**Who needs it and why**
- An integrator supplies reception robots for lobbies, clinics and showrooms, and sets each one up for one customer's site.
- The robot greets visitors, answers on a chest screen, turns its head to them, points with a whole arm and leads the way.

**Product**
- A white wheeled humanoid with a face, two arms and a chest touch screen.
- 30 a year.

**Size and mass**
- Height 1.35 to 1.7 m; screen centre 0.95 to 1.2 m above the floor.
- Passes an 850 mm door with its arms down; at most 850 mm long.
- Mass 30 kg.

**Duty**
- Indoors, on level floors, mats, door strips and dry 1:12 ramps.
- At least 0.5 m/s; an 8-hour day on one charge at a mean draw of 50 W.
- Head turns 70 degrees to each side. Arms lift forward to 120 degrees from hanging. They gesture and carry nothing.

**Safety around visitors**
- From full speed on a level floor it stops within 200 mm, and it stays put on a ramp without power.
- It stops short of a stair edge.
- A moving arm pushes steadily with no more than 20 N at the fingertips.
- A 60 N sideways tug on a raised hand does no lasting damage.
- The emergency stop takes a 200 N slap along its axis, and the robot stays standing.

**Must fit**
- The integrator's tablet: 250 x 172 x 8 mm, with a 20 mm barrel along its top edge and USB-C in its right edge, as the visitor sees it.
- Standard 22 mm panel controls, IEC 60947-5-1.

**Service**
- Battery, charging point and electronics are reached with the robot standing.

**Maker**
- A small robot builder with a metal and plastics shop. It has no laminating room, and will not buy hardened moulds for this volume.

---

**What the brief asks of the structure**

I estimate 34 kg, and use it for every load. Three cases govern.
- A 1:12 ramp pulls back with 34 × 9.81 / 12 = 28 N.
- A 60 N tug on a hand 0.62 m from the shoulder gives 37 N m.
- A 200 N slap lands about 1.1 m above the floor.

**1. Drive wheels that stay on the floor**

A robot balancing on two wheels would fall when the emergency stop cuts its power. I use two drive wheels and four castors.

On a rigid frame that fails at a ramp's foot. The castor stems stand 260 mm ahead of the axle and 207 mm behind it. The front castors rise 260 / 12 = 22 mm, which leaves the tyres 22 × 207 / 467 = 10 mm in the air.

So each drive wheel shares a rocker with a front castor. The rocker swings 3 degrees each way, and the ramp uses 2.8. Rubber buffers damp the body's nod. Each rocker is a channel bent from 5 mm aluminium, on a 10 mm steel shaft in plain bushes.

**2. Drive and brakes**

- The ramp needs 28 N × 0.09 m / 2 = 1.3 N m per wheel. Each 60 W motor gives 7.6 N m through 50:1.
- At 396 degrees a second, a 180 mm wheel rolls at 0.62 m/s.
- The spring brakes give 0.06 × 50 × 2 / 0.09 = 67 N, or 2.0 m/s². With 50 ms of delay, the robot stops in 0.13 m.
- A 1:12 ramp needs only 28 N of the 67 N to hold.

The tyres carry about 31 % of the weight, or 103 N, so grip is the limit, not torque.

**3. A mast carries the body; the shells only cover it**

Load-bearing shells would need thick walls round the large openings, and could not come off for service. A 40 × 40 × 3 mm aluminium mast is welded to a cross sill with three feet. A steel yoke on the mast holds shoulders and neck.

The tug bends the 6 mm cheek that holds each shoulder. Beside the crossbar the moment is 60 N × 0.66 m = 40 N m on a section 60 mm high: 40,000 / 360 = 110 MPa. It rises where the load gathers into the 30 mm crossbar; I estimate 150 MPa, against a yield of 235.

**4. Arms that hold without power and give way to people**

One axis at each shoulder is enough to point with the whole arm. An easily back-driven gearmotor would drop the arm at a stop, or need a brake. A 7 N m worm gearmotor holds it; I estimate 2.5 N m for a level arm.

A worm does not yield, so a friction coupling slips at 8 N m. That is 8 / 0.62 = 13 N at the fingertips, or 17 N when the arm's weight adds to it. The encoder sits on the output side, so a slip loses no position.

The shaft runs in two 6002 bearings 40 mm apart. The tug loads each with 37 / 0.04 = 930 N, and bends the shaft, 14.7 mm at its relief, to 37,000 / 312 = 119 MPa. Steel C45 yields at about 300.

**5. A neck with a free centre**

A head set straight on a servo would load the servo's spline and leave no way for the camera's cable. A hollow spindle in two 6905 bearings carries the head, with a 16 mm bore for the cable. The servo stands 50 mm in front and drives it through two equal gears. Its 180 degrees cover the working range of ±80 and the stops at ±85.

**6. Where a slap cannot topple it**

A stop button facing backward would take 200 N × 1.05 m = 210 N m. The weight resists with at most 34 × 9.81 × 0.175 = 58 N m about the rockers' pivots. The button therefore faces up, on a console 157 mm behind the middle. The rear castors stand at 152 mm, so the slap presses the robot onto its wheels.

**7. White shells without laminating or hardened moulds**

- Trunk and base: 3 mm ABS, vacuum-formed. The trunk parts at its sides, with 3 degrees of draft. The base is formed in one piece and sawn into toe, middle and heel.
- Arms: roto-moulded PA6, 3.2 mm thick. Two formed halves would show a seam along the whole arm.
- Head and hands: sintered PA12, which needs no tool for nose, ears and fingers. The hands are separate because a roto mould would not release the fingers.

**8. Seeing edges and people**

Seven drop sensors look at the floor beyond the skirt, the front two about 220 mm ahead of the front castors. Ultrasonic sensors and a lidar see obstacles. Hollow safety edges run round toe and heel. Drop sensors, edges and a watchdog open the stop relay without firmware.

**9. Power and cables**

The battery holds 25.6 V × 20 Ah = 512 Wh. It stands low, against the mast. Cables rise beside the mast in a duct. Each wheel motor's cables take the rocker's travel in a free loop of 50 mm radius. The arms have no wiring.

**Making, at 30 a year**
- Chassis, drive plates, rockers and tray: 5052 sheet, laser-cut and bent where needed. Press nuts give the threads that thin sheet cannot hold.
- Mast and yoke: sawn tube and laser-cut plate, welded. The mast's threads are cut after welding, so distortion does not move them.
- Housings, shafts and hubs: turned, with both bearing seats of a housing bored in one chucking.
- Blocks and rings behind the shells: sintered PA12, shaped to the skins, most of them with hot-set inserts.
- Bought: motors, drivers, bearings, couplings, encoders, wheels, castors, battery, computer, tablet, sensors and controls.

**Assembly and service**
1. Fit nuts, sensors and blocks to the chassis, then the welded mast.
2. Lower base cover and pedestal over the mast together.
3. Screw in each drive module from below.
4. Add the yoke with shoulders and neck, then the electronics tray.
5. Fit chest, control panel and back cover, then arms and head.
6. Slide the battery in from the front; close toe and heel.

With the robot standing, the toe cover gives the battery, the heel cover the charge socket, the back cover the boards, and the chest the drivers. For a tyre or wheel motor, the battery comes out and the robot leans back on a trestle. One cover screw and four M6 then free the module.

**Check against the brief**
- Height 1,520 mm, screen centre 1,051 mm: met.
- Width about 755 mm over the arms, length about 740 mm over the safety edges: met. The larger base asked for below must keep within 850 mm both ways.
- Mass: missed. Head 1.2, arms 3.2, torso 9.6, pedestal and mast 4, base 16: 34 kg by estimate. A lighter robot would tip sooner, so I ask the buyer: may it weigh 34 kg, plus what a larger base adds?
- Speed 0.62 m/s: met.
- Mats and door strips: not shown. The drive plates' lips stand 15 mm above the floor; the buyer must name the highest strip, and the castors' climb is to be tested.
- Ramp: the rockers' travel has 0.2 degrees spare, which 1 mm of tyre wear uses up (1 / 260 rad). Their heels must be cut back so that the wheels can drop further; this is not drawn yet. The foot may ask a grip of 0.5; to be tested.
- Stop in 0.13 m on a level floor: met by calculation. It needs a grip of 0.65; at 0.6 it takes 0.14 m.
- Holding a 1:12 ramp without power: 28 N against the brakes' 67 N, at a grip of about 0.3: met.
- Stair edges: to be tested on dark and shiny floors.
- Eight hours: 512 × 0.95 / 50 = 9.7 h, as the load port shuts at 5 % of charge: met at the stated draw, until the battery has aged to 82 %.
- Head ±80 degrees, arms to 120: met.
- Fingertip push 13 to 17 N: met at the coupling's nominal 8 N m; its spread is to be tested.
- Hand tug: missed once the hand is about 0.8 m up, well below a level arm. The arms lift no further than the 120 degrees asked for, as a hand at 150 degrees would be 1.68 m up, where 60 N gives 101 N m. Their stops act at 123 degrees, where the fingertips, 69 mm ahead of the arm's axis, are 1.50 m up and the tug gives 90 N m. The track resists with 34 × 9.81 × 0.23 = 77 N m at best. With the rockers free and the castors further in, the tipping line lies only about 0.145 m out, which gives 48 N m; a level arm already takes 60 × 1.18 = 71 N m. So the robot can still be pulled over. Before release, drive wheels and all castors must stand wider, to put the tipping line over 90 / (34 × 9.81) = 0.270 m from the middle, with the rockers' tilt and the castors' swivel allowed for. The strength of cheek, arm root and wrist joint is to be tested.
- Stop slap: the robot stays standing. With the rear castors swivelled in to 126 mm, the slap tips with 200 × 0.031 = 6 N m against 34 × 9.81 × 0.161 = 54 N m. The console's strength is to be tested.
- Tablet and 22 mm controls fit: the cradle carries the 250 × 172 × 8 mm tablet, with a lead hole by its port, and the panel's holes are 22.3 mm: met.
- Service standing: met for what the brief lists.

Three more weak spots need a cure before the first robot ships. A steady push of 50 to 70 N on the tablet tips the robot backward, because its heel is short, and 48 N on the back lifts the rear castors. Heel and rear castors must go further back, and the rockers' pivots forward together with the front castors, so that the tyres keep their load; tyre grip and rocker travel have to be worked out again. The safety edges cover a stop from 0.15 m/s, not from full speed. So the robot keeps to 0.15 m/s within 0.5 m of whatever lidar or range sensors see in its way; whether they catch a child's leg is to be tested. The flanks have no safety edge, and must get one. It would block the side drop sensors, so these must move up and look out over it. The model has none of these changes yet, neither here nor under the hand tug: it still shows the smaller base with its wheels, castors and pivots in their old places, the flanks without safety edges, and the side drop sensors low down.

design.py (build123d, millimetres) builds the pieces and their assembly, and ends with product, the parts list, where each made piece names the folder of its shop programs. Its other words: bodies: what moves as one, the first standing still; joins: how the copies of a body hold; joints: a tree, each at 0 in the pose drawn; holds_by: the pair that keeps a setting, or hand, or load; stops: copies that meet at the end of a range; couples: gears, screws, belts and cables; rolls: how it runs on the floor; cables: drawn only; order: each copy with the way it comes from, and how far; show: about six seconds of the product at work; along: threaded on before the wire is fixed; bends: pressed aside as the other moves; yearly: how many are made in a year; spec: the ratings, loads, sizes and flows of such a product; drives: what moves each axis; tools: tool points with their payload. Part 1 of 4:

FILE: design.py
"""Wheeled humanoid reception robot: two drive wheels, two shoulder pitch axes and a neck yaw axis under white shells."""
import math
from bisect import bisect
from functools import cache
from itertools import accumulate

from build123d import *


# ---- Axes
SHOULDER_Z = 1106
LEFT_ARM_BACK = 12
ARM_BACK, ARM_UP = 30, 120  # shoulder travel from hanging
HEAD_TURNED = -3
NECK_TURN = 80  # to each side
AXLE_Y, WHEEL_D, TRACK = -55, 180, 460

# ---- Trunk. Rows: height, half width, depth in front, depth behind, fullness (2 is an ellipse)
WALL = 3
TRUNK = [(225, 116, 98, 92, 3.2), (330, 115, 100, 92, 3.2), (405, 118, 102, 94, 3.1), (480, 127, 106, 97, 3.0), (552, 141, 111, 101, 2.9),
         (622, 157, 115, 104, 2.8), (690, 165, 116, 105, 2.8), (745, 163, 114, 105, 2.8), (800, 164, 113, 105, 2.9), (887, 172, 112, 105, 3.0),
         (948, 183, 113, 106, 3.1), (1008, 198, 117, 107, 3.1), (1058, 211, 120, 108, 3.1), (1106, 215, 120, 107, 3.1), (1150, 210, 115, 101, 3.1),
         (1178, 190, 100, 86, 3.0), (1194, 160, 78, 66, 2.8), (1204, 112, 48, 42, 2.5), (1209, 22, 10, 10, 2.2)]
DRAFT = 3
RUN_OUT = 14  # the skins run this far past their trim lines
ANKLE_Z = 248
WAIST = [(0, 691), (35, 696), (78, 711), (125, 729), (180, 745)]  # seam: x, z
WAIST_GAP, COVER_GAP, SEAM_GAP = 4, 1, 0.18
TABLET_W, TABLET_H, TABLET_T, TABLET_Z, TABLET_BARREL = 250, 172, 8, 1062, 20
PAD_Y, RECESS_Y = 127, 117  # raised chest pad and the floor of the tablet's recess, in front of the middle
BELLY_Z, BELLY_R, BELLY_Y = 822, 380, 107  # the belly recess has a cylindrical floor
BELLY = [(0, 739), (50, 740), (80, 741), (89, 744), (93, 754), (95, 790), (97, 835), (92, 870), (77, 891), (45, 900), (0, 902)]  # panel outline: x, z
BELLY_STEP = 5  # the panel's outline is cut as arcs through points this far apart
BACK_Y, BACK_PANEL = 111, (0, 945, 88, 177, 24)  # flat service panel: x, z, half width, half height, corner

# ---- Head. Rows as for the trunk
HEAD_WALL = 2.5
HEAD = [(1232, 60, 56, 50, 2.2), (1253, 72, 80, 62, 2.1), (1288, 90, 96, 80, 2.1), (1315, 102, 101, 94, 2.1), (1345, 110, 104, 106, 2.2), (1390, 113, 105, 116, 2.3),
        (1430, 110, 103, 116, 2.3), (1460, 101, 93, 106, 2.2), (1489, 82, 74, 86, 2.1), (1505, 62, 55, 65, 2), (1516, 35, 31, 37, 2), (1520, 4, 4, 4, 2)]
EYE_X, EYE_Z, EYE_Y, EYE_D = 39, 1400, 88, 33
NOSE_Z, NOSE_H, MOUTH_Z, MOUTH_HALF = 1358, 21, 1308, 46
EAR = (8, 1382, 30, 60, 30)  # y, z, half width, half height, corner
EAR_H = 8

# ---- Left arm and hand, z from the shoulder axis. Rows: inner x, z, outer x, z, half depth
ARM_WALL, ROOT_X = 3.2, 230
ARM = [(ROOT_X, -57, ROOT_X, 56, 53), (232, -62, 232, 61, 58), (237, -65, 239, 64, 61), (243, -69, 268, 58, 62), (249, -77, 309, 35, 62), (253, -88, 347, -10, 61),
       (256, -110, 369, -75, 60), (257, -160, 376, -150, 58), (257, -215, 376, -215, 54), (257, -255, 372, -255, 53), (248, -295, 362, -295, 53),
       (238, -345, 340, -345, 47), (230, -400, 308, -400, 39), (226, -434, 290, -434, 34), (224, -448, 284, -448, 32), (227, -452, 280, -452, 29)]
ARM_SWEEP = [(-470, -52), (-400, -26), (-330, 0), (-260, 22), (-190, 19), (-120, 7), (-60, 0), (0, 0), (80, 0)]  # the elbow's fixed bend: z, y
# Rows: inner x, z, outer x, z, half depth, y
HAND = [(224, -452, 283, -452, 32, -45), (220, -464, 285, -464, 37, -49), (217, -484, 287, -486, 45, -56), (225, -516, 287, -524, 49, -61), (238, -550, 281, -568, 47, -63),
        (232, -574, 258, -606, 46, -66), (219, -581, 228, -620, 43, -69), (205, -578, 208, -621, 40, -71), (193, -581, 195, -613, 32, -72), (188, -591, 189, -601, 16, -72)]
THUMB = [(243, -463, 261, -463, 8, -56), (230, -476, 274, -476, 20, -70), (222, -496, 277, -496, 25, -90), (222, -520, 269, -520, 22, -106), (221, -545, 256, -545, 17, -118),
         (221, -564, 250, -564, 14, -126), (225, -575, 245, -575, 10, -129), (232, -579, 238, -579, 3, -130)]
FINGER_W, FINGER_GROOVE = 21, 2  # four fingers side by side
HAND_WALL, WRIST, WRIST_HOLE, ROOT_HOLE = 2.5, (253, -45, -452), 24, 60
WRIST_PEG, WRIST_PEG_HOLE = (WRIST[0], WRIST[1] - 19), 5  # clocks the hand

# ---- Base cover
SKIRT_Z, DECK_Z = 22, 100
BASE_PLAN = [(0, 434), (15, 441), (30, 436), (45, 388), (60, 333), (75, 302), (90, 284), (105, 262), (120, 262), (135, 272), (150, 271), (165, 260), (180, 255)]  # degrees from the front, radius
BASE_RISE = [(0, 0, 0), (0.025, 0.4, 0), (0.065, 0.72, 0), (0.15, 0.93, 0), (0.32, 1, 0), (0.6, 1, 0.04), (0.8, 1, 0.2), (0.93, 1, 0.55), (1, 1, 1)]  # way from skirt to ankle, share of the deck's height, flare
LOBE = (238, AXLE_Y, 92, 125, 95)  # wheel arch: x, y, half width, half length, height
INSTEP = (0, -150, 140, 210, 114)
HEEL = (0, 170, 85, 90, 28)
TOES = (150, -340, 105, 95, 30)  # over the front castors
HEEL_SEAM_Y, BASE_GAP = 145, 1
TOE_SEAM_Y = -270


def grid(du, dv, centre=(0, 0)):
    return [(centre[0] + a * du / 2, centre[1] + b * dv / 2) for a in ((1, -1) if du else (0,)) for b in ((1, -1) if dv else (0,))]


def circle(d, angles):
    return [(d / 2 * math.cos(math.radians(a)), d / 2 * math.sin(math.radians(a))) for a in angles]


def both(*spots):
    return [(side * u, v) for u, v in spots for side in (1, -1)]


DIAGONALS = (45, 135, 225, 315)

# ---- Standard fasteners, by thread
PITCH = {3: 0.5, 4: 0.7, 5: 0.8, 6: 1, 10: 1.5, 22: 1}
CLEAR = {3: 3.4, 4: 4.5, 5: 5.5, 6: 6.6}
CAP_HEAD = {3: (5.5, 2.5), 4: (7, 3), 5: (8.5, 4), 6: (10, 5)}  # ISO 4762: head, key
BUTTON_HEAD = {4: (7.6, 2.2, 2.5), 5: (9.5, 2.75, 3), 6: (10.5, 3.3, 4)}  # ISO 7380: head, height, key
CLINCH = {4: (5.4, 7.9, 2), 5: (6.4, 8.7, 2), 6: (8.7, 11, 4)}  # hole, body, height
PILLAR_FLATS = {4: 7, 5: 8, 6: 10}
KEYWAY = {3: (1.8, 1.4), 5: (3, 2.3), 6: (3.5, 2.8)}  # DIN 6885, by width: depth in the shaft and in the hub
INSERT_L, TAPPING_D, TAPPING_PILOT = 8, 3.5, 2.8
HEAVY_WASHER = {4: (12, 4.3, 1.6), 5: (15, 5.3, 2)}  # DIN 7349: outside, hole, thickness
LARGE_WASHER = (24, 6.6, 2)  # ISO 7094 M6
WASHER_LIFT = 0.05  # of a flat washer on a curved shell
LEAD_IN, GLUE_GAP, SLIP = 0.5, 0.15, 0.03
SHAFT_SEAT, BORE_SEAT, RELIEF, PIN_PRESS = 0.01, 0.01, 0.3, 0.02  # bearings are tight on their shafts (m5) and slide into their housings (H7)
BEND_R = {2: 2, 3: 4, 4: 5, 5: 6}  # inside radius, by thickness

# ---- Chassis and running gear
# Each drive wheel shares a rocker with a front castor, and two castors stand behind, so the tyres stay down on ramps, mats and door strips. They carry 31 % of the weight.
# The rockers' pivots are the body's first tipping line, 175 mm ahead of its centre of mass: the rear castors lift at 48 N on the back, or at 3.2 m/s2.
# Each rocker stands on a drive plate of its own, which is screwed under the chassis and comes out downward with motor, wheel and castor.
CHASSIS_Z, CHASSIS_T, CHASSIS_IN = 35, 4, 9
FLOOR, BEND_RELIEF = CHASSIS_Z + CHASSIS_T, 5
DRIVE_BAY = [(400, 111), (197, 111), (197, -10), (72, -10), (72, -100), (102, -100), (102, -315), (400, -450)]  # cut out of each side of the chassis
CHASSIS_WINDOWS = {(124, 52): both((92, 34)), (32, 50): both((48, -386)), (80, 44): [(0, -260)], (22, 26): [(5, 196)]}  # they let air and cables in
DRIVE_Z, DRIVE_OUT, DRIVE_LIP, DRIVE_LIP_Z = CHASSIS_Z - CHASSIS_T, 209, (-156, 106), 15
DRIVE_PLAN = [(400, DRIVE_LIP[1]), (170, DRIVE_LIP[1]), (164, -70), (130, -102), (74, -102), (74, -234), (152, -234), (240, -292), (400, -292)]
DRIVE_FOLD = [(DRIVE_OUT - 20, CHASSIS_Z - 2), (DRIVE_OUT - 2, CHASSIS_Z - 2), (DRIVE_OUT - 2, DRIVE_LIP_Z)]
DRIVE_BOLTS = both((88, -142), (88, -215))
DRIVE_RELIEF_D = 20  # the relief ahead of the lip ends in a round, as the rocker's load passes it
MOTOR_SQ, MOTOR_FACE, MOTOR_BOSS, AXLE_D, AXLE_OUT = 80, 198, 40, 15, 40
MOTOR_HOLES, MOTOR_TAPPED, WHEEL_KEY = grid(66, 66), 14, (AXLE_D, 5, 25, 24)
WHEEL_W, WHEEL_HUB = 36, (204, 239)
FRONT_CASTOR, REAR_CASTOR, CASTOR_WELL, WELL_MOUTH, WELL_MOUTH_TURN = (152, -315), (103, 152), 154, 100, 54
CASTOR_H, CASTOR_D, CASTOR_W, CASTOR_TREAD, CASTOR_TRAIL, CASTOR_STEM = 87, 75, 62, 21.5, 26, (10, 15)
PIVOT_Y, PIVOT_Z, PIVOT_D, PIVOT_PLAY, PIVOT_TAPPED = -210, 64, 10, 0.3, (14, 17)
BUSH = (12, 7, 18, 1)  # outside, length, flange, its thickness
ROCKER_T, ROCKER_IN, ROCKER_UP, ROCKER_DOWN = 5, 116, 3, 3  # degrees: the foot and the crest of a 1:12 ramp take 2.8
ROCKER_TOP, ROCKER_BEND, ROCKER_FLANGE, ROCKER_HEEL = CASTOR_H + ROCKER_T, (-265, -104), (-246, -158), -12
ROCKER_FOLD = [(x, z) for x, heights in ((ROCKER_IN - ROCKER_T / 2, (PIVOT_Z - 13, ROCKER_TOP - ROCKER_T / 2)), (MOTOR_FACE + ROCKER_T / 2, (ROCKER_TOP - ROCKER_T / 2, FLOOR))) for z in heights]
PIVOT_FACES = (ROCKER_IN + PIVOT_PLAY + BUSH[3], MOTOR_FACE - PIVOT_PLAY - BUSH[3])
PIVOT_FOLD = [(x, z) for x, heights in ((PIVOT_FACES[0] + 2, (PIVOT_Z + 13, CHASSIS_Z + 2)), (PIVOT_FACES[1] - 2, (CHASSIS_Z + 2, PIVOT_Z + 13))) for z in heights]
PIVOT_W, PIVOT_T, PIVOT_HOLES = 40, 4, grid(36, 0, (sum(PIVOT_FACES) / 2, 0))
# A rubber buffer of 76 N/mm under each rocker springs and damps the body's nod: both give 4.2 N m a degree, against 2.5 by which its weight would fall on.
ROCKER_BUFFER, ROCKER_BUFFER_AT = (20, 20, 18), both((sum(PIVOT_FACES) / 2, PIVOT_Y + 40))  # diameter, height, stud
BUFFER_POST_L = CASTOR_H - ROCKER_BUFFER[1] - LARGE_WASHER[2] - CHASSIS_Z
BATTERY, BATTERY_Y = (140, 210, 110), -117  # it stands against the mast, and slides out forward under its straps once the toe cover and its stop are off
BATTERY_SOCKETS = {"load": (-50, 70), "data": (-25, 70), "main fuse": (0, 70), "charge fuse": (25, 70), "charge": (50, 70), "auxiliary": (0, 92)}
STRAP_Y, STRAP_X, STRAP_T, STRAP_PLAY = (-114, -170), 86, 3, 0.5
PAD, PAD_SQUEEZE, PADS = (10, 3), 0.5, both((15, FLOOR + 20))
BATTERY_STOP_Y = BATTERY_Y - BATTERY[1] / 2 - PAD[1] + PAD_SQUEEZE
LIDAR_Y, LIDAR_HOLES = -396, grid(28, 0)
BATTERY_STOP_FOLD = [(BATTERY_STOP_Y - 1.5, FLOOR + 30), (BATTERY_STOP_Y - 1.5, FLOOR + 1.5), (LIDAR_Y - 19, FLOOR + 1.5)]
BATTERY_STOP_W, BATTERY_STOP_HOLES = 48, both((14, TOE_SEAM_Y - 30))
LIDAR_SLOT = (LIDAR_Y - 62, 63, 100, 125, 14)  # y and underside of the cutter, its travel, diameter and width
POD_TURNS, POD_IN, POD_EYE_Z, POD_WINDOW, POD_WINDOW_Z = (13, -13, 54, -54, -173), 23, 16, 28, 20
POD, POD_SCREWS = (26, 34), [(-7, 12.5), (-19, -12.5)]
# The drop sensors look out and down over the safety edges at the floor beyond the skirt: outboard of every wheel, and 220 mm ahead of the front castors; the robot stops in 130 mm
DROP_SENSOR, POD_DROP_TILT, POD_DROP_Z = (8, 31), 35, 35
SIDE_DROP_TURN, SIDE_DROP_IN, SIDE_DROP_TILT, SIDE_DROP_Z, DROP_WINDOW = 117.5, 12, 45, 19, 10
# Hollow safety edges run round toe and heel. They switch after 2 mm and give 15 mm more; from 0.15 m/s the robot stops in 13 mm.
# It keeps to that speed in reverse, and within 0.5 m of whatever the lidar or a range sensor sees in its way.
EDGE_H, EDGE_OUT, TOE_EDGE_TURNS, HEEL_EDGE_TURNS = 15, 24, (-44, 44), (140, 220)
EDGE_LEAD_TURN, EDGE_LEAD_HOLE, HEEL_LEAD_TURN, HEEL_LEAD_HOLE = 7, 5, 179.5, 9
COVER_TURNS = ((47.5, 44), (121, 126.5))  # at the toe seam and at the heel seam: the base cover's screw, then the loose cover's
COVER_SCREW_Z, COVER_HOLE, CROWN_SCREWS = 50, 7, (TOE_SEAM_Y + 9, TOE_SEAM_Y - 10)  # M4 screws float by 1.5 mm under large washers
COVER_BLOCK_SCREWS = ([(-23, 9), (-23, -9)], [(-22, 0), (-15, 22)])
CHARGE_AT, CHARGE_Y, CHARGE_WINDOW, HEEL_SCREW_TURN, HEEL_BLOCK_SCREWS = (20, 64), 239, 32, 169, [(1, 232), (39, 232)]

# ---- Mast, pedestal and yoke
TUBE, CROSSBAR, STEEL_TUBE, ALLOY_TUBE = 40, 30, (2, 4), (3, 4)  # sides; wall and corner
MAST_Y, MAST_TOP, SILL_HALF = 8, 1082, 192
FOOT, FEET, MIDDLE_FOOT, FOOT_HOLES = (28, 116, 8), both((183, MAST_Y + TUBE)), (0, MAST_Y + TUBE), grid(0, 98)
CASTOR_ARM = (46, 30, 8)  # width at the sill and at the castor, thickness
SILL_Z = FLOOR + FOOT[2]
# A rocker's heel meets its drive plate when the wheel drops, and its tail meets a stop on the sill when the wheel rises
ROCKER_TAIL, ROCKER_TAIL_Z = MAST_Y + TUBE, SILL_Z + 17  # its end and its underside
ROCKER_STOP, ROCKER_STOP_AT = (40, 20, 8), both((SILL_HALF - 5, ROCKER_TAIL))
LUG, LUG_HOLES = (88, 24, 8), grid(64, 0)
WAIST_LUG_Z, TRAY_LUG_Z, YOKE_LUG_Z = 730, (785, 985), (1025, 1070)
LUG_Y = MAST_Y + TUBE / 2 + LUG[2]
ANKLE_HOLES, ANKLE_OPENING, ANKLE_T = [*grid(170, 90), *grid(0, 150)], (150, 126, 20), 12
STRIP_Z, STRIP_T = (305, 675), 4.5
YOKE_T, CHEEK_T, CHEEK_X, SHELF_Z = 4, 6, 155, 1173
CROSSBAR_Y = LUG_Y + YOKE_T + CROSSBAR / 2
CHEEK_TAIL, CROSSBAR_VENT = CROSSBAR / 2 + 4, 20  # the cheek stands out round the crossbar for the weld
SHELF_FOLD = [(LUG_Y + 2, YOKE_LUG_Z[0] - 13), (LUG_Y + 2, SHELF_Z - 2), (-72, SHELF_Z - 2)]

# ---- Shoulder, along its axis from the robot's middle. Turned steps: diameter, from
SHOULDER_BEARING, SHOULDER_BEARING_AT = (15, 32, 9), (149, 189)  # 6002
HOUSING_OUT, HOUSING_IN = [(76, 145, CHEEK_X), (48, CHEEK_X, 213)], [(32 + BORE_SEAT, 145, 198), (27, 198, 201), (20, 201, 213)]
HOUSING_GROOVE = (33.7, 147.7, 149)  # DIN 472, 32
HOUSING_BOLTS, PILLARS, ENCODER_SCREWS = circle(64, (30, 150, 210, 330)), circle(64, (60, 120, 240, 300)), circle(56, (0, 180))
STOP_FLOOR, STOP_BORE, STOP_PAST = 203, 28, 3  # a sector of the housing's nose stops the arm this many degrees past its range
STOP_PIN, BUFFER = (6, 24), (10, 9)
SHAFT_OUT = [(15 - SLIP, 114, 148), (15 + SHAFT_SEAT, 148, 198), (19, 198, 204), (26, 204, 214), (20 - SLIP, 214, 235)]
WORM_KEY, COUPLING_KEY, HUB_KEY = (10, 3, 14, 15.5), (15, 5, 14, 123), (20, 6, 18, 224.5)  # shaft, width, length, middle
SHAFT_GROOVE = (14.3, 147.9, 149)  # DIN 471, 15
SHAFT_RELIEF = (15 - RELIEF, 159, 187)
SHAFT_FLAT, SHAFT_FLAT_TO, STOP_PIN_AT, STOP_PIN_DEPTH = 6.5, 145, 209, 14
HUB_OUT, HUB_IN = [(60, 214, 226), (32, 226, 236)], [(20, 214, 236)]
HUB_HOLES, CROSS_AT, CROSS_SEAT, CROSS_BORE = circle(45, DIAGONALS), 220, 18, 9
ROOT_PLATE_D, ROOT_PLATE_T, ROOT_HOLES = 98, 3, circle(84, range(30, 360, 60))
WORM_FACE, MOTOR_PLATE_T, PILLAR_L, WORM_HOLES = 87, 3, 55, grid(54, 34, (-13, 0))
ARM_DRIVER, ARM_DRIVER_AT = (50, 44, 16), -88
COUPLING, COUPLING_SCREWS = (94, 132), [(5, 102), (SHAFT_FLAT, 124)]
ENCODER_T, SHOULDER_OPENING = 10, 64

NECK_BEARING, NECK_BEARING_AT = (25, 42, 9), (3, 26)  # 6905, above the shelf
NECK_OUT, NECK_IN = [(39, -3, 0), (62, 0, 40)], [(36, -3, 3), (42 + BORE_SEAT, 3, 40)]
NECK_GROOVE = (44.5, 35, 36.85)  # DIN 472, 42
NECK_BOLTS, NECK_OPENING = circle(52, DIAGONALS), 66
NECK_STOP_R, NECK_STOP_W, NECK_STOP_DEPTH, NECK_STOP_ARC, NECK_PIN = 26.5, 4, 4, 168, (3, 28)
SPINDLE_OUT, SPINDLE_IN = [(24 - SLIP, -28, -9), (25 + SHAFT_SEAT, -9, 35), (30, 35, 42), (60, 42, 65), (24, 65, 67)], [(16, -28, 67)]
SPINDLE_GROOVE = (23.9, 1.7, 3)  # DIN 471, 25
SPINDLE_RELIEF = (25 - RELIEF, 13, 24)
SPINDLE_FLAT, SPINDLE_FLAT_AT, SPINDLE_FLAT_W = 11.2, -22, 8
HEAD_HOLES = circle(48, DIAGONALS)
MODULE, TEETH, BACKLASH, GEAR_Z, GEAR_W = 1, 50, 0.1, -17, 8
GEAR_D, SERVO_Y = MODULE * (TEETH + 2), -MODULE * TEETH
NECK_GEAR_OUT, NECK_GEAR_IN = [(40, -27, GEAR_Z), (GEAR_D, GEAR_Z, GEAR_Z + GEAR_W)], [(24, -27, GEAR_Z + GEAR_W)]
SERVO_GEAR_OUT, SERVO_GEAR_IN = [(GEAR_D, 0, GEAR_W)], [(8, 0, GEAR_W)]
HORN_HOLES, HORN_TOP = circle(17, DIAGONALS), 17
SERVO_PILLARS, SERVO_PILLAR_L, SERVO_PLATE_T = grid(70, 36, (0, -45)), 30, 3
SERVO_Z = SHELF_Z - YOKE_T - SERVO_PILLAR_L
SERVO_EARS = grid(10, 49.5, (0, -10))

# ---- Inside the head
HEAD_SEAT, HEAD_BRACKET_Y, HEAD_BRACKET_T = SHELF_Z + SPINDLE_OUT[3][2], -50, 4  # 60 N on the forehead: 75 MPa at the bend
HEAD_BRACKET_FOLD = [(28, HEAD_SEAT + 2), (HEAD_BRACKET_Y + 2, HEAD_SEAT + 2), (HEAD_BRACKET_Y + 2, 1458)]
FACE_BOSSES = both((30, 1285), (30, 1448))
HEAD_SEAM_Y, HEAD_SEAM_Z = 62, (1250, 1306)
HEAD_LUGS = both((68, 1335), (68, 1440))
EYE_HOLE, EYE_SEAT, LENS_D, WINDOW_D, WINDOW_T = 26, 0.5 - EYE_Y, 14, 22, 1.5
CAMERA_HOLES = grid(28, 28)

# ---- Inside the chest
TRAY_T, TRAY_Z = 2, (765, 1005)
TRAY_Y = LUG_Y + TRAY_T
TRAY_FOLD = [(52, TRAY_Z[0] + 1), (LUG_Y + 1, TRAY_Z[0] + 1), (LUG_Y + 1, TRAY_Z[1] - 1), (52, TRAY_Z[1] - 1)]
CHEST_SCREWS, COVER_PILLARS = both((136, 790), (158, 982)), both((68, 790), (68, 988))
CHEST_SCREW_HOLE = 8.5  # M5 screws float by 1.75 mm under large washers, so the chest is centred on the shoulder hubs
TONGUE_X, RIM_NOTCH = 90, 8  # each block and tongue has a peg in a notch of the chest's rim
GROMMETS, GROMMET_HOLE = [(-40, 894), (-72, 894), (128, 834)], 18
BOARD_T, BOARD_LIFT, BOARD_RIM = 1.6, 10, 5
POWER_BOARD, POWER_AT = (110, 80), (-72, 840)
CONTROL_BOARD, CONTROL_AT = (110, 70), (-72, 943)
COMPUTER, COMPUTER_AT = (110, 80, 32), (72, 937)
RELAY, RELAY_AT = (70, 50, 40), (72, 822)
WHEEL_DRIVER, WHEEL_DRIVER_AT = (90, 50, 28), [(-90, 932), (-90, 835)]
CONVERTER, CONVERTER_AT = (45, 24, 20), {12: (100, 783), 5: (-120, 882), 6: (-100, 783)}
AMPLIFIER, AMPLIFIER_AT = (50, 40, 15), (50, 872)
ADAPTER, ADAPTER_AT = (60, 30, 16), (112, 872)
SOCKET, USB_A, POWER_SOCKET, MOTOR_SOCKET, SOCKET_WEB = (9, 7.5, 3), (12.5, 5.1, 9), (16, 8.5, 6), (23, 10, 6), 5  # width, height, depth
SOCKETS = {  # of each cased unit, by the way that they face
    WHEEL_DRIVER: {(0, 0, 1): {"signal": SOCKET, "supply": POWER_SOCKET, "motor": MOTOR_SOCKET}, (0, 1, 0): {"brake": SOCKET}},
    ARM_DRIVER: {(0, 1, 0): {"supply": SOCKET, "motor": SOCKET, "signal": SOCKET}},
    COMPUTER: {(0, -1, 0): {"tablet": USB_A, "audio": USB_A, "camera": USB_A, "lidar": USB_A}, (1, 0, 0): {"supply": SOCKET, "controller": SOCKET}},
    RELAY: {(1, 0, 0): {"contacts": POWER_SOCKET, "coil": SOCKET}, (0, 0, 1): {"inhibit": SOCKET, "reset": SOCKET, "stop": SOCKET, "monitor": SOCKET},
            (-1, 0, 0): {"right brake": SOCKET, "brakes": SOCKET, "left brake": SOCKET}},
    CONVERTER: {(0, 0, 1): {"in": SOCKET, "out": SOCKET, "second out": SOCKET}},
    AMPLIFIER: {(0, 0, 1): {"supply": SOCKET, "audio": USB_A}, (0, 1, 0): {"speaker": SOCKET, "microphone": SOCKET}},
    ADAPTER: {(0, 0, 1): {"supply": SOCKET, "host": USB_A, "tablet": USB_A}},
}
DUCT, DUCT_WALL, DUCT_Z = (25, 40), 1, (280, 600)
CRADLE_T, CRADLE_HOLES = 5, grid(75, 75)
USB_C, TABLET_LEAD_X, TABLET_LEAD_HOLE = (8.4, 2.6, 6.5), 121, 20  # the port is in the tablet's right edge as the visitor sees it, on the robot's left
SOUND_WINDOW, SPEAKER_Y, SPEAKER_HOLES, MICROPHONE_X = (134, 112, 12), -97, grid(62, 62), 54
BELLY_SCREWS, BELLY_BOSS, BELLY_HOLE, BELLY_INSERT_L = both((81, 777), (81, 852)), (9, 2.4), 10, 5  # washers clamp any wall from 2.4 to 4.5
BELLY_EYES, BELLY_EYE_Y, BELLY_EYE_SPLAY = both((54, 785)), -105, 15  # two black range sensors lie flush in holes of the cloth, and see table tops and counters over the width of the arms
RANGE_SENSOR, CLOTH_HOLE = (16, 26), 20
PANEL_HOLE, CONTROL_DEPTH = 22.3, 42
PANEL, PANEL_T, PANEL_WINDOW, PANEL_PILLAR_L = (168, 106, 16), 2, (162, 100, 13), 65
PANEL_Y, PANEL_Z, PANEL_GROMMET = LUG_Y + YOKE_T + PANEL_PILLAR_L + PANEL_T, 1061, (0, 1028)
CONTROLS = {"Release button": (61, 1066), "Reset button": (61, 1030), "Main switch": (-61, 1048)}
# The stop button faces up on a console, over the rear castors, so a slap on it presses the robot onto its wheels
CONSOLE_W, CONSOLE_OUT, CONSOLE_Z, CONSOLE_WALL, CONSOLE_TOP, CONSOLE_HATCH = 50, 50, (1014, 1081), 3, 4, 34
CONSOLE_BOSS = 12
CONSOLE_SCREWS = grid(CONSOLE_W - CONSOLE_BOSS, CONSOLE_Z[1] - CONSOLE_Z[0] - CONSOLE_BOSS, (0, sum(CONSOLE_Z) / 2))
STOP_AT = (0, PANEL_Y + CONSOLE_OUT)
VENT, VENT_Z = (100, 6), (815, 829, 843, 920, 934, 948, 962)
POWER_PLUGS = {**{name: (16 * k - 38, 26) for k, name in enumerate(("battery", "12 V", "5 V", "tablet", "stop circuit", "relay"))},
               **{name: (18 * k - 36, -33) for k, name in enumerate(("6 V", "left shoulder", "left wheel", "right wheel", "right shoulder"))}}
CONTROL_ROWS = {29: ("left driver", "left encoder", "servo", "right encoder", "right driver"), 16: ("host", "left belly", None, "right belly", "6 V"),
                -3: ("relay", "left wheel", None, "right wheel", "5 V"), -17: ("battery", "left drop", "safety edge", "right drop", None), -29: ("pod 1", "pod 2", "pod 3", "pod 4", "pod 5")}
CONTROL_PLUGS = {name: ((18 if abs(y) > 20 else 21) * (k - 2), y) for y, row in CONTROL_ROWS.items() for k, name in enumerate(row) if name}


# ======== Sculpted skins

def fair(rows, knots=None):
    """A natural cubic spline through rows, as a function of the knots (the first column, if none are given)."""
    knots = knots or [r[0] for r in rows]
    h = [b - a for a, b in zip(knots, knots[1:])]
    columns = []
    for v in zip(*rows):
        up, m = [0], [0]
        for k in range(1, len(h)):
            pivot = 2 * (h[k - 1] + h[k]) - h[k - 1] * up[-1]
            m.append((6 * ((v[k + 1] - v[k]) / h[k] - (v[k] - v[k - 1]) / h[k - 1]) - h[k - 1] * m[-1]) / pivot)
            up.append(h[k] / pivot)
        m.append(0)
        for k in range(len(h) - 1, 0, -1):
            m[k] -= up[k] * m[k + 1]
        columns.append((v, m))

    def at(s):
        k = min(max(bisect(knots, s) - 1, 0), len(h) - 1)
        b = (s - knots[k]) / h[k]
        a = 1 - b
        return [a * v[k] + b * v[k + 1] + ((a ** 3 - a) * m[k] + (b ** 3 - b) * m[k + 1]) * h[k] ** 2 / 6 for v, m in columns]
    return at


def spaced(rows, step, sizes=3):
    """Rows at even steps along the fair curve through the given ones."""
    knots = [0, *accumulate(math.dist(a[:sizes], b[:sizes]) for a, b in zip(rows, rows[1:]))]
    curve, count = fair(rows, knots), round(knots[-1] / step)
    return [curve(knots[-1] * k / count) for k in range(count + 1)]


def fade(distance, width):
    """1 up to a distance of 0, easing to 0 over the width."""
    t = min(max(distance / width, 0), 1)
    return 1 - t * t * (3 - 2 * t)


def mound(u, v, power=1.0):
    return math.exp(-(u * u + v * v) ** power)


def off_panel(u, v, panel):
    """How far a point lies outside a rounded rectangle."""
    cu, cv, half_u, half_v, corner = panel
    du, dv = abs(u - cu) - half_u + corner, abs(v - cv) - half_v + corner
    return math.hypot(max(du, 0), max(dv, 0)) + min(max(du, dv), 0) - corner


def off_belly(x, z):
    """How far a point lies outside the belly panel."""
    return max(((abs(x) - a[0]) * (b[1] - a[1]) - (z - a[1]) * (b[0] - a[0])) / math.dist(a, b) for a, b in zip(belly_edge(), belly_edge()[1:]))


@cache
def belly_edge():
    return spaced(BELLY, 8, 2)


def inset(rings, depth, closed):
    """The rings, moved into the body square to its surface. They rise, and run anticlockwise."""
    moved, count = [], len(rings[0])
    for j, ring in enumerate(rings):
        below, above = rings[max(j - 1, 0)], rings[min(j + 1, len(rings) - 1)]
        beside = [((i - 1) % count, (i + 1) % count) if closed else (max(i - 1, 0), min(i + 1, count - 1)) for i in range(count)]
        moved.append([p - (ring[b] - ring[a]).cross(above[i] - below[i]).normalized() * depth for i, (p, (a, b)) in enumerate(zip(ring, beside))])
    return moved


def lofted(rings, depth=0.0, closed=True, ends=None):
    """A solid through rings of points, or that far under them. ends: the heights at which its first and last ring lie level."""
    rings = inset(rings, depth, closed) if depth else list(rings)
    for k, z in zip((0, -1), ends or ()):
        rings[k] = [Vector(p.X, p.Y, z) for p in rings[k]]
    wires = []
    for ring in rings:
        curve = Edge.make_spline(ring, periodic=closed, parameters=list(range(len(ring) + closed)))
        wires.append(Wire([curve] if closed else [curve, Edge.make_line(ring[-1], ring[0])]))
    return Solid.make_loft(wires)


def sleeved(rings):
    """A solid through rings of points that fan round a right angle, with flat ends."""
    sleeve = Face.make_surface_from_array_of_points([ring + ring[:1] for ring in rings], tol=0.02, min_deg=3)
    rims = [Face(Wire(edge)) for edge in sleeve.edges() if (edge @ 0 - edge @ 1).length < 1e-3]
    return Solid(Shell([sleeve, *rims])).fix()


def chest_relief(x, z, y):
    """Pad with brow, tablet recess, arch over the belly, belly rim and belly recess."""
    pad = fade(off_panel(x, z, (0, TABLET_Z + 6, TABLET_W / 2 + 10, TABLET_H / 2 + 15, 16)), 30 + 30 * fade(z - 960, 200))
    y += (PAD_Y - y) * pad
    y += 6 * fade(off_panel(x, z, (0, BELLY_Z - 8, 106, 104, 62)), 30) * (1 - pad) * fade(790 - z, 75)
    y -= 5 * mound(0, (z - 946 + x * x / 330) / 13) * fade(abs(x) - 85, 50)
    y += (RECESS_Y - y) * fade(off_panel(x, z, (0, TABLET_Z + 2, TABLET_W / 2 - 7, TABLET_H / 2 - 4, 1)), 19)
    edge = off_belly(x, z) - 4
    bank = 16 + 8 * fade(795 - z, 55)
    if edge < bank:
        y += (BELLY_Y - BELLY_R + math.sqrt(BELLY_R ** 2 - x * x) - y) * fade(edge, bank)
    return y


def back_relief(x, z, y):
    return y + (BACK_Y - y) * fade(off_panel(x, z, BACK_PANEL), 35)


def legs_relief(x, z, y):
    """The groove between the legs and the two folds of the groin."""
    across, fold = math.hypot(x, 4) - 4, 636 + 0.2 * math.hypot(x, 8) + x * x / 520
    open_by = fade(430 - z, 150)
    y -= 14 * open_by * fade(z - 625, 35) * max(1 - across / (16 + 26 * fade(600 - z, 330)), 0) ** 1.6
    y -= 7 * mound(0, (z - fold) / (13 if z > fold else 24)) * fade(abs(x) - 105, 60) * (1 - 0.7 * mound(x / 18, 0))
    return y


def calves_relief(x, z, y):
    return y - 9 * mound(x / 18, 0) * fade(abs(z - 470) - 70, 110)


def trunk_quarter(row, side, relief, count):
    """Points from the middle of the front (side -1) or the back (1) to the side seam."""
    z, half, front, back, n = row
    deep, lean = front if side < 0 else back, math.tan(math.radians(DRAFT))
    face = 150 * half / (half ** 8 + 178 ** 8) ** (1 / 8) / (half - lean * deep)
    start = math.asin(face ** (n / 2))
    shares = [face * k / count for k in range(count)]
    pairs = [(u, (1 - u ** n) ** (1 / n)) for u in shares]
    top = math.cos(start) ** (2 / n)
    pairs += [((1 - v ** n) ** (1 / n), v) for v in (top * (1 - (k / 10) ** 1.3) for k in range(11))]
    spots = [((half - lean * deep * v) * u, deep * v, v) for u, v in pairs]
    return [(x, side * (y + (relief(x, z, y) - y) * fade(0.5 - v, 0.5) * fade(z - 1176, 18))) for x, y, v in spots]


@cache
def trunk(side, relief, low, high, step, depth=0.0):
    """The front or back of the trunk between two heights, run out past the side seam."""
    rings = []
    for row in (r for r in spaced(TRUNK, step) if low - step < r[0] < high + step):
        quarter = trunk_quarter(row, side, relief, round(140 / step))
        quarter[-1:] = [(row[1] + run * math.tan(math.radians(DRAFT)), -side * run) for run in (RUN_OUT / 8, RUN_OUT / 2, RUN_OUT)]
        ring = [(-x, y) for x, y in quarter[:0:-1]] + quarter
        rings.append([Vector(x, y, row[0]) for x, y in ring[::-side]])
    top = rings[-1][0].Z
    return lofted(rings, depth, False, (rings[0][0].Z - depth / 3, top - depth if high > TRUNK[-1][0] else top + depth / 3))


def trunk_ring(z, count=16):
    row = fair(spaced(TRUNK, 10))(z)
    half = trunk_quarter(row, -1, legs_relief, count) + trunk_quarter(row, 1, calves_relief, count)[-2::-1]
    return [Vector(x, y, z) for x, y in [(-x, y) for x, y in half[:0:-1]] + half[:-1]]


def chest_skin(depth=0.0):
    return trunk(-1, chest_relief, WAIST[0][1] - RUN_OUT, math.inf, 4, depth)


def back_skin(depth=0.0):
    return trunk(1, back_relief, WAIST[0][1] - RUN_OUT, math.inf, 8, depth)


def legs_skin(side, depth=0.0):
    return trunk(side, legs_relief if side < 0 else calves_relief, ANKLE_Z - RUN_OUT, WAIST[-1][1] + RUN_OUT, 6 if side < 0 else 10, depth)


def face_relief(x, z, y):
    """Nose, cheeks, lips, chin, brows and eye sockets."""
    up = z - NOSE_Z
    y += NOSE_H * mound(x / (12 + 6 * fade(up + 12, 45)), 0) * math.exp(-(math.hypot(up, 6) - 6) / (24 if up > 0 else 13))
    y += 3 * mound((abs(x) - 48) / 28, (z - 1352) / 22) + 4 * mound(x / 28, (z - 1262) / 18) + 2 * mound((abs(x) - EYE_X) / 28, (z - EYE_Z - 38) / 12)
    lips, smile = fade(abs(x) - MOUTH_HALF + 22, 30), z - MOUTH_Z - 3 * (x / MOUTH_HALF) ** 2
    y += lips * (3.5 * mound(0, (smile - 7) / 6) - 4 * mound(0, smile / 4.5) + 4.5 * mound(x / 40, (smile + 15 - 9 * (x / MOUTH_HALF) ** 2) / 7))
    socket = math.hypot(abs(x) - EYE_X - 1, (z - EYE_Z) * 0.92) - EYE_D / 2 - 2
    return y + (EYE_Y - y) * fade(socket, 14)


@cache
def head_skin(depth=0.0):
    turns = [0, *accumulate(2.2 + 4.5 * (1 - fade(k - 16, 22)) for k in range(44))]  # close together across the face
    rings = []
    for z, half, front, back, n in spaced(HEAD, 4):
        side = []
        for turn in (math.pi * t / turns[-1] for t in turns):
            u, v = math.sin(turn), math.cos(turn)
            reach = (abs(u) ** n + abs(v) ** n) ** (-1 / n)
            x, y = half * u * reach, (back + (front - back) * fade(0.5 - v, 1)) * v * reach
            y += (face_relief(x, z, y) - y) * fade(50 - y, 30)
            side.append((x + EAR_H * fade(off_panel(-y, z, EAR), 13), -y))
        rings.append([Vector(x, y, z) for x, y in [(-x, y) for x, y in side[:0:-1]] + side[:-1]])
    return lofted(rings, depth, ends=(HEAD[0][0] - depth / 3, HEAD[-1][0] - depth))


def limb_rings(rows, fullness, count, between=3):
    """Oval rings from the inner to the outer point of each row, from the tip of the limb up."""
    knots = [0, *accumulate(math.dist(a[:5], b[:5]) ** 0.7 for a, b in zip(rows, rows[1:]))]
    curve, rings = fair(rows, knots), []
    for s in [a + (b - a) * k / between for a, b in zip(knots, knots[1:]) for k in range(between)] + knots[-1:]:
        x0, z0, x1, z1, deep, *y = curve(s)
        middle, out = Vector((x0 + x1) / 2, sum(y), (z0 + z1) / 2), Vector((x1 - x0) / 2, 0, (z1 - z0) / 2)
        ways = [(-math.cos(t), -math.sin(t)) for t in (2 * math.pi * k / count for k in range(count))]
        rings.append([middle + (out * u + Vector(0, deep * v, 0)) * (abs(u) ** fullness + abs(v) ** fullness) ** (-1 / fullness) for u, v in ways])
    return rings[::-1]


@cache
def arm_skin(depth=0.0):
    bend = fair(ARM_SWEEP)
    rings = [[p + Vector(0, bend(p.Z)[1], 0) for p in ring] for ring in limb_rings(ARM, 2.25, 28)]
    if depth:
        rings = inset(rings, depth, True)[1:-1]
        rings[0] = [Vector(p.X, p.Y, ARM[-1][1] + depth) for p in rings[0]]
        rings[-1] = [Vector(ROOT_X + depth, p.Y, p.Z) for p in rings[-1]]
    return sleeved(rings)


def hand_skin():
    rings = limb_rings(HAND, 2.5, 72, 2)
    grooved = []
    for ring, sunk in zip(rings, inset(rings, FINGER_GROOVE, True)):
        back, front = max(p.Y for p in ring), min(p.Y for p in ring)
        y, half = (back + front) / 2, (back - front) / 2
        fingers = fade(min(p.Z for p in ring) - HAND[5][3] - 12, 35) * fade(40 - half, 14)
        grooved.append([p + (q - p) * fingers * sum(mound((p.Y - y - k * FINGER_W) / 5, 0) for k in (-1, 0, 1)) for p, q in zip(ring, sunk)])
    return lofted(grooved)


def hand_room():
    rings = limb_rings(HAND, 2.5, 36, 2)[3:]
    hollow = []
    for ring, thin, thick in zip(rings, inset(rings, HAND_WALL, True), inset(rings, HAND_WALL + FINGER_GROOVE, True)):
        fingers = fade(min(p.Z for p in ring) - HAND[4][3], 50)
        hollow.append([p + (q - p) * fingers for p, q in zip(thin, thick)])
    tip = Plane(rings[0][0], z_dir=(rings[0][18] - rings[0][0]).cross(Vector(0, 1, 0)))
    hollow[0] = [p.project_to_plane(tip) for p in hollow[0]]
    hollow[-1] = [Vector(p.X, p.Y, WRIST[2] - HAND_WALL) for p in hollow[-1]]
    return lofted(hollow)


def deck_height(x, y):
    swells = [high * mound((abs(x) - cx) / wide, (y - cy) / long, 1.6) for cx, cy, wide, long, high in (LOBE, INSTEP, HEEL, TOES)]
    return DECK_Z + sum(s ** 3 for s in swells) ** (1 / 3)


def skirt_radius(degrees):
    return fair([(-a, r) for a, r in BASE_PLAN[3:0:-1]] + BASE_PLAN + [(360 - a, r) for a, r in BASE_PLAN[-2:-5:-1]])(abs(degrees))[1]


@cache
def ankle_radius():
    ring = trunk_ring(ANKLE_Z)
    return fair([(math.degrees(math.atan2(p.X, -p.Y)), math.hypot(p.X, p.Y)) for p in ring[1:]] + [(180, ring[0].Y)])


def base_line(turn):
    """From the skirt over wheel arch or instep up to the ankle, run out at both ends."""
    outer, inner, way = skirt_radius(turn), ankle_radius()(abs(turn))[1], Vector(math.sin(math.radians(turn)), -math.cos(math.radians(turn)))
    line = []
    for share, rise, flare in spaced([(3 * a, b, c) for a, b, c in BASE_RISE], 0.11):
        p = way * (outer + (inner - outer) * share / 3)
        z = SKIRT_Z + rise * (deck_height(p.X, p.Y) - SKIRT_Z)
        line.append(p + Vector(0, 0, z + flare * (ANKLE_Z - z)))
    lean = (line[-1] - line[-2]) / (line[-1].Z - line[-2].Z)
    return [line[0] + way - Vector(0, 0, RUN_OUT), *line, line[-1] + lean * 4, line[-1] + lean * 8]


@cache
def base_skin(depth=0.0):
    lines = [base_line(turn) for turn in range(-180, 180, 4)]
    return lofted([list(ring) for ring in zip(*lines)], depth, ends=(SKIRT_Z - RUN_OUT - depth / 3, ANKLE_Z + 8 - depth / 2))


def on_base(turn, z=None, y=None):
    """On the base's skin, at a height of the skirt or at a y of the instep, with Z pointing out of it."""
    def point(turn, further):
        line = [tuple(p) for p in base_line(turn)[1:9 if z else -8]]
        return Vector(fair(line, [p[2 if z else 1] for p in line])((z or y) + further))
    along = point(turn + 0.5, 0) - point(turn - 0.5, 0)
    return Plane(point(turn, 0), along, along.cross(point(turn, 2) - point(turn, -2))).location


# ======== Features

ABOVE, BELOW = (Align.CENTER, Align.CENTER, Align.MIN), (Align.CENTER, Align.CENTER, Align.MAX)
CUT, KEEP = Mode.SUBTRACT, Mode.INTERSECT


def level(z):
    return Plane.XY.offset(z)


def upright(y):
    """The plane at y that looks forward."""
    return Plane.XZ.offset(-y)


def holes(plane, spots, d, depth):
    with Locations(*[plane.location * Pos(*spot) for spot in spots]):
        Cylinder(d / 2, depth, align=BELOW, mode=CUT)


def bosses(plane, spots, d, height, mode=Mode.ADD):
    with Locations(*[plane.location * Pos(*spot) for spot in spots]):
        Cylinder(d / 2, height, align=ABOVE, mode=mode)


def disc(d, z0, z1, mode=Mode.ADD):
    bosses(level(z0), [(0, 0)], d, z1 - z0, mode)


def block(x0, x1, y0, y1, z0, z1, mode=Mode.ADD):
    with Locations(((x0 + x1) / 2, (y0 + y1) / 2, (z0 + z1) / 2)):
        Box(abs(x1 - x0), abs(y1 - y0), abs(z1 - z0), mode=mode)


def keyway(key, z0, z1):
    """Through a hub, on its +Y side."""
    shaft, width = key[:2]
    block(-width / 2, width / 2, 0, shaft / 2 + KEYWAY[width][1], z0, z1, CUT)


def about(centres, spots):
    return [(cu + u, cv + v) for cu, cv in centres for u, v in spots]


def stepped(steps, way):
    """The (radius, z) outline of turned steps, outside (way 1) or inside (-1), with a lead-in on each edge."""
    points = []
    for k, (d, z0, z1) in enumerate(steps):
        before, after = (way * (d - steps[j][0]) if 0 <= j < len(steps) else math.inf for j in (k - 1, k + 1))
        points += [(d / 2 - way * LEAD_IN, z0), (d / 2, z0 + LEAD_IN)] if before > 2 * LEAD_IN else [(d / 2, z0)]
        points += [(d / 2, z1 - LEAD_IN), (d / 2 - way * LEAD_IN, z1)] if after > 2 * LEAD_IN else [(d / 2, z1)]
    return points


def turned_section(outside, inside=None):
    with BuildSketch(Plane.XZ) as section:
        Polygon(*stepped(outside, 1), *(stepped(inside, -1) if inside else [(0, outside[0][1]), (0, outside[-1][2])])[::-1], align=None)
    return section.sketch


def folded_section(plane, corners, thickness):
    """The section of a bent sheet, from the corners of its middle line."""
    with BuildSketch(plane) as section:
        with BuildLine():
            FilletPolyline(*corners, radius=BEND_R[thickness] + thickness / 2)
        trace(line_width=thickness)
    return section.sketch


def hat(foot, leg, low, high):
    return [(-foot, low), (-leg, low), (-leg, high), (leg, high), (leg, low), (foot, low)]


def waist_line(lift):
    return [(x, z + lift) for x, z in [(-x, z) for x, z in WAIST[:0:-1]] + WAIST]


def waist_zone(low, high):
    """The band between two heights over the waist seam, seen from the front."""
    with BuildSketch(Plane.XZ) as zone:
        with BuildLine():
            under, over = Spline(*waist_line(low)), Spline(*waist_line(high))
            Line(under @ 0, over @ 0)
            Line(under @ 1, over @ 1)
        make_face()
    return zone.sketch


def drive_side(place):
    """0 for a place at the skirt on the left drive plate, 1 on the right one, None on the chassis."""
    x, y, _ = place.position
    return int(x < 0) if abs(x) > DRIVE_OUT and y < AXLE_Y else None


def standing(place):
    return Pos(0, 0, FLOOR if drive_side(place) is None else CHASSIS_Z) * place


def at_skirt(turn, inward):
    """On the chassis or a drive plate, so far inside the skirt, with X pointing outward."""
    return standing(Rot(0, 0, turn - 90) * Pos(round(skirt_radius(turn)) - inward, 0))


def plan(places, spots=((0, 0),)):
    return [tuple((place * Pos(*spot)).position)[:2] for place in places for spot in spots]


def unit_holes(size):
    return grid(size[0] - 10, 0)


def board_holes(size):
    return grid(size[0] - 2 * BOARD_RIM, size[1] - 2 * BOARD_RIM)


def other_side(part):
    with BuildPart() as mirrored:
        add(part)
        mirror(about=Plane.YZ, mode=Mode.REPLACE)
    return mirrored.part


def looking_down(place, tilt):
    """A drop sensor whose nose lies there, with Z from its nose to its flange."""
    return place * Rot(0, tilt - 90, 0) * Pos(0, 0, DROP_SENSOR[1])


def seat_holes(seats, d, top, bottom):
    """A hole along the Z of each seat."""
    with Locations(*[seat * Pos(0, 0, top) for seat in seats]):
        Cylinder(d / 2, top - bottom, align=BELOW, mode=CUT)


def on_belly(x, z):
    """On the floor of the belly recess, with Z pointing into the chest."""
    return Pos(0, BELLY_R - BELLY_Y, z) * Rot(0, 0, math.degrees(math.asin(x / BELLY_R))) * Pos(0, -BELLY_R) * Rot(-90, 0, 0)


PODS = [at_skirt(turn, POD_IN) for turn in POD_TURNS]
POD_DROP = looking_down(Pos(-3, 0, POD_DROP_Z), POD_DROP_TILT)
POD_WINDOWS = [pod * Pos(0, 0, POD_WINDOW_Z) * Rot(0, 90, 0) for pod in PODS]

SIDE_DROPS = [looking_down(at_skirt(side * SIDE_DROP_TURN, SIDE_DROP_IN) * Pos(0, 0, SIDE_DROP_Z), SIDE_DROP_TILT) for side in (1, -1)]
FIXED_SEATS, LOOSE_SEATS = ([on_base(side * turns[k], COVER_SCREW_Z) for turns in COVER_TURNS for side in (1, -1)] for k in (0, 1))
CROWN_SEATS, HEEL_SEAT = [on_base(0, y=y) for y in CROWN_SCREWS], on_base(HEEL_SCREW_TURN, COVER_SCREW_Z)
BASE_SEATS, TOE_SEATS, HEEL_SEATS = FIXED_SEATS + CROWN_SEATS[:1], LOOSE_SEATS[:2] + CROWN_SEATS[1:], LOOSE_SEATS[2:] + [HEEL_SEAT]
EDGE_LEAD, HEEL_LEAD = (on_base(turn, SKIRT_Z + EDGE_H / 2) for turn in (EDGE_LEAD_TURN, HEEL_LEAD_TURN))
COVER_BLOCK_AT = [standing(Plane(tuple((a.position + b.position) / 2)[:2], (*tuple(a.z_axis.direction + b.z_axis.direction)[:2], 0), (0, 0, 1)).location)
                  for a, b in zip(FIXED_SEATS[::2], LOOSE_SEATS[::2])]
FRONT_BLOCK_SCREWS, REAR_BLOCK_SCREWS = (both(*plan([place], spots)) for place, spots in zip(COVER_BLOCK_AT, COVER_BLOCK_SCREWS))
CHASSIS_TAPPING = plan([pod for pod in PODS if drive_side(pod) is None], POD_SCREWS) + REAR_BLOCK_SCREWS + HEEL_BLOCK_SCREWS
DRIVE_TAPPING = plan([pod for pod in PODS if drive_side(pod) is not None], POD_SCREWS) + FRONT_BLOCK_SCREWS
DRIVE_SCREWS = sorted(about(FEET, FOOT_HOLES) + DRIVE_BOLTS, reverse=True)
WHEEL_SIDES, PIVOT_SIDES = ([Pos(0, y) * Rot(0, 0, turn) for turn in (0, 180)] for y in (AXLE_Y, PIVOT_Y))
CHASSIS_BOLTS = plan(PIVOT_SIDES, PIVOT_HOLES)
LIDAR_SCREWS = about([(0, LIDAR_Y)], LIDAR_HOLES)
STRAP_SCREWS = both(*[(STRAP_X, y) for y in STRAP_Y])
STRAP_FOLD = hat(STRAP_X + 7, (BATTERY[0] + STRAP_T) / 2 + STRAP_PLAY, STRAP_T / 2, BATTERY[2] + STRAP_PLAY + STRAP_T / 2)
REAR_UNIT_SCREWS = about([COMPUTER_AT], unit_holes(COMPUTER)) + about([RELAY_AT], unit_holes(RELAY))
FRONT_UNIT_SCREWS = (about(WHEEL_DRIVER_AT, unit_holes(WHEEL_DRIVER)) + about(CONVERTER_AT.values(), unit_holes(CONVERTER))
                     + about([AMPLIFIER_AT], unit_holes(AMPLIFIER)) + about([ADAPTER_AT], unit_holes(ADAPTER)))
BELLY_SEATS = [on_belly(*spot) for spot in BELLY_SCREWS]
BELLY_SENSORS = [Pos(x, BELLY_EYE_Y, z) * Rot(0, 0, math.copysign(BELLY_EYE_SPLAY, x)) * Rot(90, 0, 0) for x, z in BELLY_EYES]
CHEST_HALF = fair(spaced(TRUNK, 10)[:-12])
RIM_NOTCHES = [Plane((side * round(CHEST_HALF(z)[1]), 0, z), (0, 1, 0), (side, 0, 0)).location for _, z in CHEST_SCREWS[::2] for side in (1, -1)]
RIM_NOTCHES += [Pos(side * TONGUE_X, 0, 1206) * Rot(0, 0, 90) for side in (1, -1)]


def lug_holes(*heights):
    return about([(0, z) for z in heights], LUG_HOLES)


# ======== Shells

def joint_openings(side):
    holes(Plane((0, 0, 1250), (0, -side, 0), (0, 0, 1)), [(0, 0)], NECK_OPENING, 80)
    holes(Plane((250, 0, SHOULDER_Z), (0, -side, 0), (1, 0, 0)), [(0, 0)], SHOULDER_OPENING, 500)


def make_chest():
    with BuildPart() as chest:
        add(chest_skin())
        block(-300, 300, -SEAM_GAP / 2, 50, 600, 1300, CUT)
        joint_openings(-1)
        add(chest_skin(WALL), mode=CUT)
        extrude(waist_zone(-100, WAIST_GAP / 2), 200, both=True, mode=CUT)
        with BuildSketch(upright(-60)):
            with Locations((0, BELLY_Z)):
                RectangleRounded(*SOUND_WINDOW)
            with Locations((TABLET_LEAD_X, TABLET_Z)):
                Circle(TABLET_LEAD_HOLE / 2)
            with Locations(*about([(0, TABLET_Z)], CRADLE_HOLES)):
                Circle(CLEAR[4] / 2)
        extrude(amount=80, mode=CUT)
        seat_holes(BELLY_SEATS, BELLY_HOLE, WALL + 2, -2)
        seat_holes(RIM_NOTCHES, RIM_NOTCH, 4, -WALL - 4)
    return chest.part


def make_back_cover():
    with BuildPart() as cover:
        add(back_skin())
        block(-300, 300, -50, COVER_GAP, 600, 1300, CUT)
        joint_openings(1)
        add(back_skin(WALL), mode=CUT)
        extrude(waist_zone(-100, WAIST_GAP / 2), 200, both=True, mode=CUT)
        with BuildSketch(upright(BACK_Y + 10)):
            with Locations((0, PANEL_Z)):
                RectangleRounded(*PANEL_WINDOW)
            with Locations(*COVER_PILLARS):
                Circle(CLEAR[4] / 2)
            with Locations(*[(0, z) for z in VENT_Z]):
                SlotOverall(*VENT)
        extrude(amount=30, mode=CUT)
    return cover.part


def make_pedestal(side):
    with BuildPart() as half:
        add(legs_skin(side))
        block(-300, 300, side * SEAM_GAP / 2, side * 200, ANKLE_Z + SEAM_GAP / 2, 900, KEEP)
        add(legs_skin(side, WALL), mode=CUT)
        extrude(waist_zone(-WAIST_GAP / 2, 100), 200, both=True, mode=CUT)
    return half.part


def base_shell(front, rear):
    with BuildPart() as shell:
        add(base_skin())
        block(-400, 400, front, rear, SKIRT_Z, ANKLE_Z - SEAM_GAP / 2, KEEP)
        add(base_skin(WALL), mode=CUT)
    return shell.part


def make_base_cover():
    with BuildPart() as cover:
        add(base_shell(TOE_SEAM_Y, HEEL_SEAM_Y))
        seat_holes(BASE_SEATS, COVER_HOLE, 2, -WALL - 2)
        seat_holes(POD_WINDOWS[2:4], POD_WINDOW, 40, -5)
        seat_holes(SIDE_DROPS, DROP_WINDOW, -25, -55)
    return cover.part


def make_toe_cover():
    y, z, travel, d, width = LIDAR_SLOT
    with BuildPart() as cover:
        add(base_shell(-450, TOE_SEAM_Y - BASE_GAP))
        with BuildSketch(level(z)):
            with Locations((0, y)):
                SlotCenterToCenter(travel, d)
        extrude(amount=width, mode=CUT)
        seat_holes(TOE_SEATS, COVER_HOLE, 2, -WALL - 2)
        seat_holes(POD_WINDOWS[:2], POD_WINDOW, 40, -5)
        seat_holes([EDGE_LEAD], EDGE_LEAD_HOLE, 2, -WALL - 2)
    return cover.part


def make_heel_cover():
    with BuildPart() as cover:
        add(base_shell(HEEL_SEAM_Y + BASE_GAP, 400))
        seat_holes(HEEL_SEATS, COVER_HOLE, 2, -WALL - 2)
        seat_holes(POD_WINDOWS[4:], POD_WINDOW, 40, -5)
        holes(upright(CHARGE_Y - 5), [CHARGE_AT], CHARGE_WINDOW, 30)
        seat_holes([HEEL_LEAD], HEEL_LEAD_HOLE, 2, -WALL - 2)
    return cover.part


@cache
def make_left_arm():
    with BuildPart() as arm:
        add(arm_skin())
        add(arm_skin(ARM_WALL), mode=CUT)
        root = Plane((ROOT_X - 1, 0, 0), (0, 0, 1), (-1, 0, 0))
        holes(root, [(0, 0)], ROOT_HOLE, 6)
        holes(Plane(root.location * Rot(0, 0, (ARM_BACK - ARM_UP) / 2)), ROOT_HOLES, 6, 6)  # M4 rivet nuts, turned with the shaft
        holes(level(WRIST[2] + 6), [WRIST[:2]], WRIST_HOLE, 8)
        holes(level(WRIST[2] + 5), [WRIST_PEG], WRIST_PEG_HOLE, 7)
    return arm.part


def make_right_arm():
    return other_side(make_left_arm())


@cache
def make_left_hand():  # parted from the arm at the wrist, as a roto mould would not release the fingers
    with BuildPart() as hand:
        add(hand_skin())
        add(lofted(limb_rings(THUMB, 2.2, 24)))
        add(hand_room(), mode=CUT)
        bosses(level(WRIST[2]), [WRIST[:2]], WRIST_HOLE - 2 * GLUE_GAP, 10)
        chamfer(hand.edges().sort_by(Axis.Z)[-1], 1)
        holes(level(WRIST[2] + 10), [WRIST[:2]], WRIST_HOLE - 6, 15)
        bosses(level(WRIST[2]), [WRIST_PEG], WRIST_PEG_HOLE - 2 * GLUE_GAP, 4)
    return hand.part


def make_right_hand():
    return other_side(make_left_hand())


def behind_head_seam():
    with BuildSketch(Plane.YZ) as rear:
        Polygon((0, 1200), (150, 1200), (150, 1550), (HEAD_SEAM_Y, 1550), (HEAD_SEAM_Y, HEAD_SEAM_Z[1]), (0, HEAD_SEAM_Z[0]), align=None)
    return rear.sketch


def make_face_shell():
    rim = head_skin(HEAD_WALL).intersect(Face.make_rect(400, 4000, upright(HEAD_SEAM_Y + 4))).faces()[0]
    lip_out, lip_in = (rim.scale(share, about=rim.center()) for share in (0.995, 0.97))
    with BuildPart() as lip:  # the rear cover's stepped seat
        extrude(lip_out, 6, dir=(0, -1, 0))
        block(-150, 150, HEAD_SEAM_Y - 3, HEAD_SEAM_Y + 5, HEAD_SEAM_Z[1] + 10, 1550, KEEP)
        extrude(lip_in, 8, dir=(0, -1, 0), mode=CUT)
    with BuildPart() as ledge:
        block(-150, 150, HEAD_SEAM_Y - 3, HEAD_SEAM_Y + 1, HEAD_SEAM_Z[1] + 10, 1550)
        extrude(lip_in, 8, dir=(0, -1, 0), mode=CUT)
        for x, z in HEAD_LUGS:
            block(x - math.copysign(6, x), 2 * x, HEAD_SEAM_Y - 12, HEAD_SEAM_Y + 1, z - 6, z + 6)
    with BuildPart() as room:
        add(head_skin(HEAD_WALL))
        block(-150, 150, -150, 150, 1200, HEAD[0][0] + HEAD_WALL, CUT)
        bosses(upright(HEAD_BRACKET_Y), FACE_BOSSES, 11, 80, CUT)
        add(ledge.part, mode=CUT)
    with BuildPart() as face:
        add(head_skin())
        add(room.part, mode=CUT)
        extrude(behind_head_seam(), 150, both=True, mode=CUT)
        add(lip.part)
        holes(level(HEAD[0][0] + 4), [(0, 0)], NECK_OPENING, 6)
        bosses(upright(EYE_SEAT), both((EYE_X, EYE_Z)), EYE_D + 0.6, 5, CUT)
        holes(upright(EYE_SEAT), both((EYE_X, EYE_Z)), EYE_HOLE, 6)
        bosses(upright(HEAD_BRACKET_Y), FACE_BOSSES, 5, INSERT_L + 2, CUT)
        bosses(upright(HEAD_SEAM_Y), HEAD_LUGS, 5, INSERT_L + 2, CUT)
    return face.part
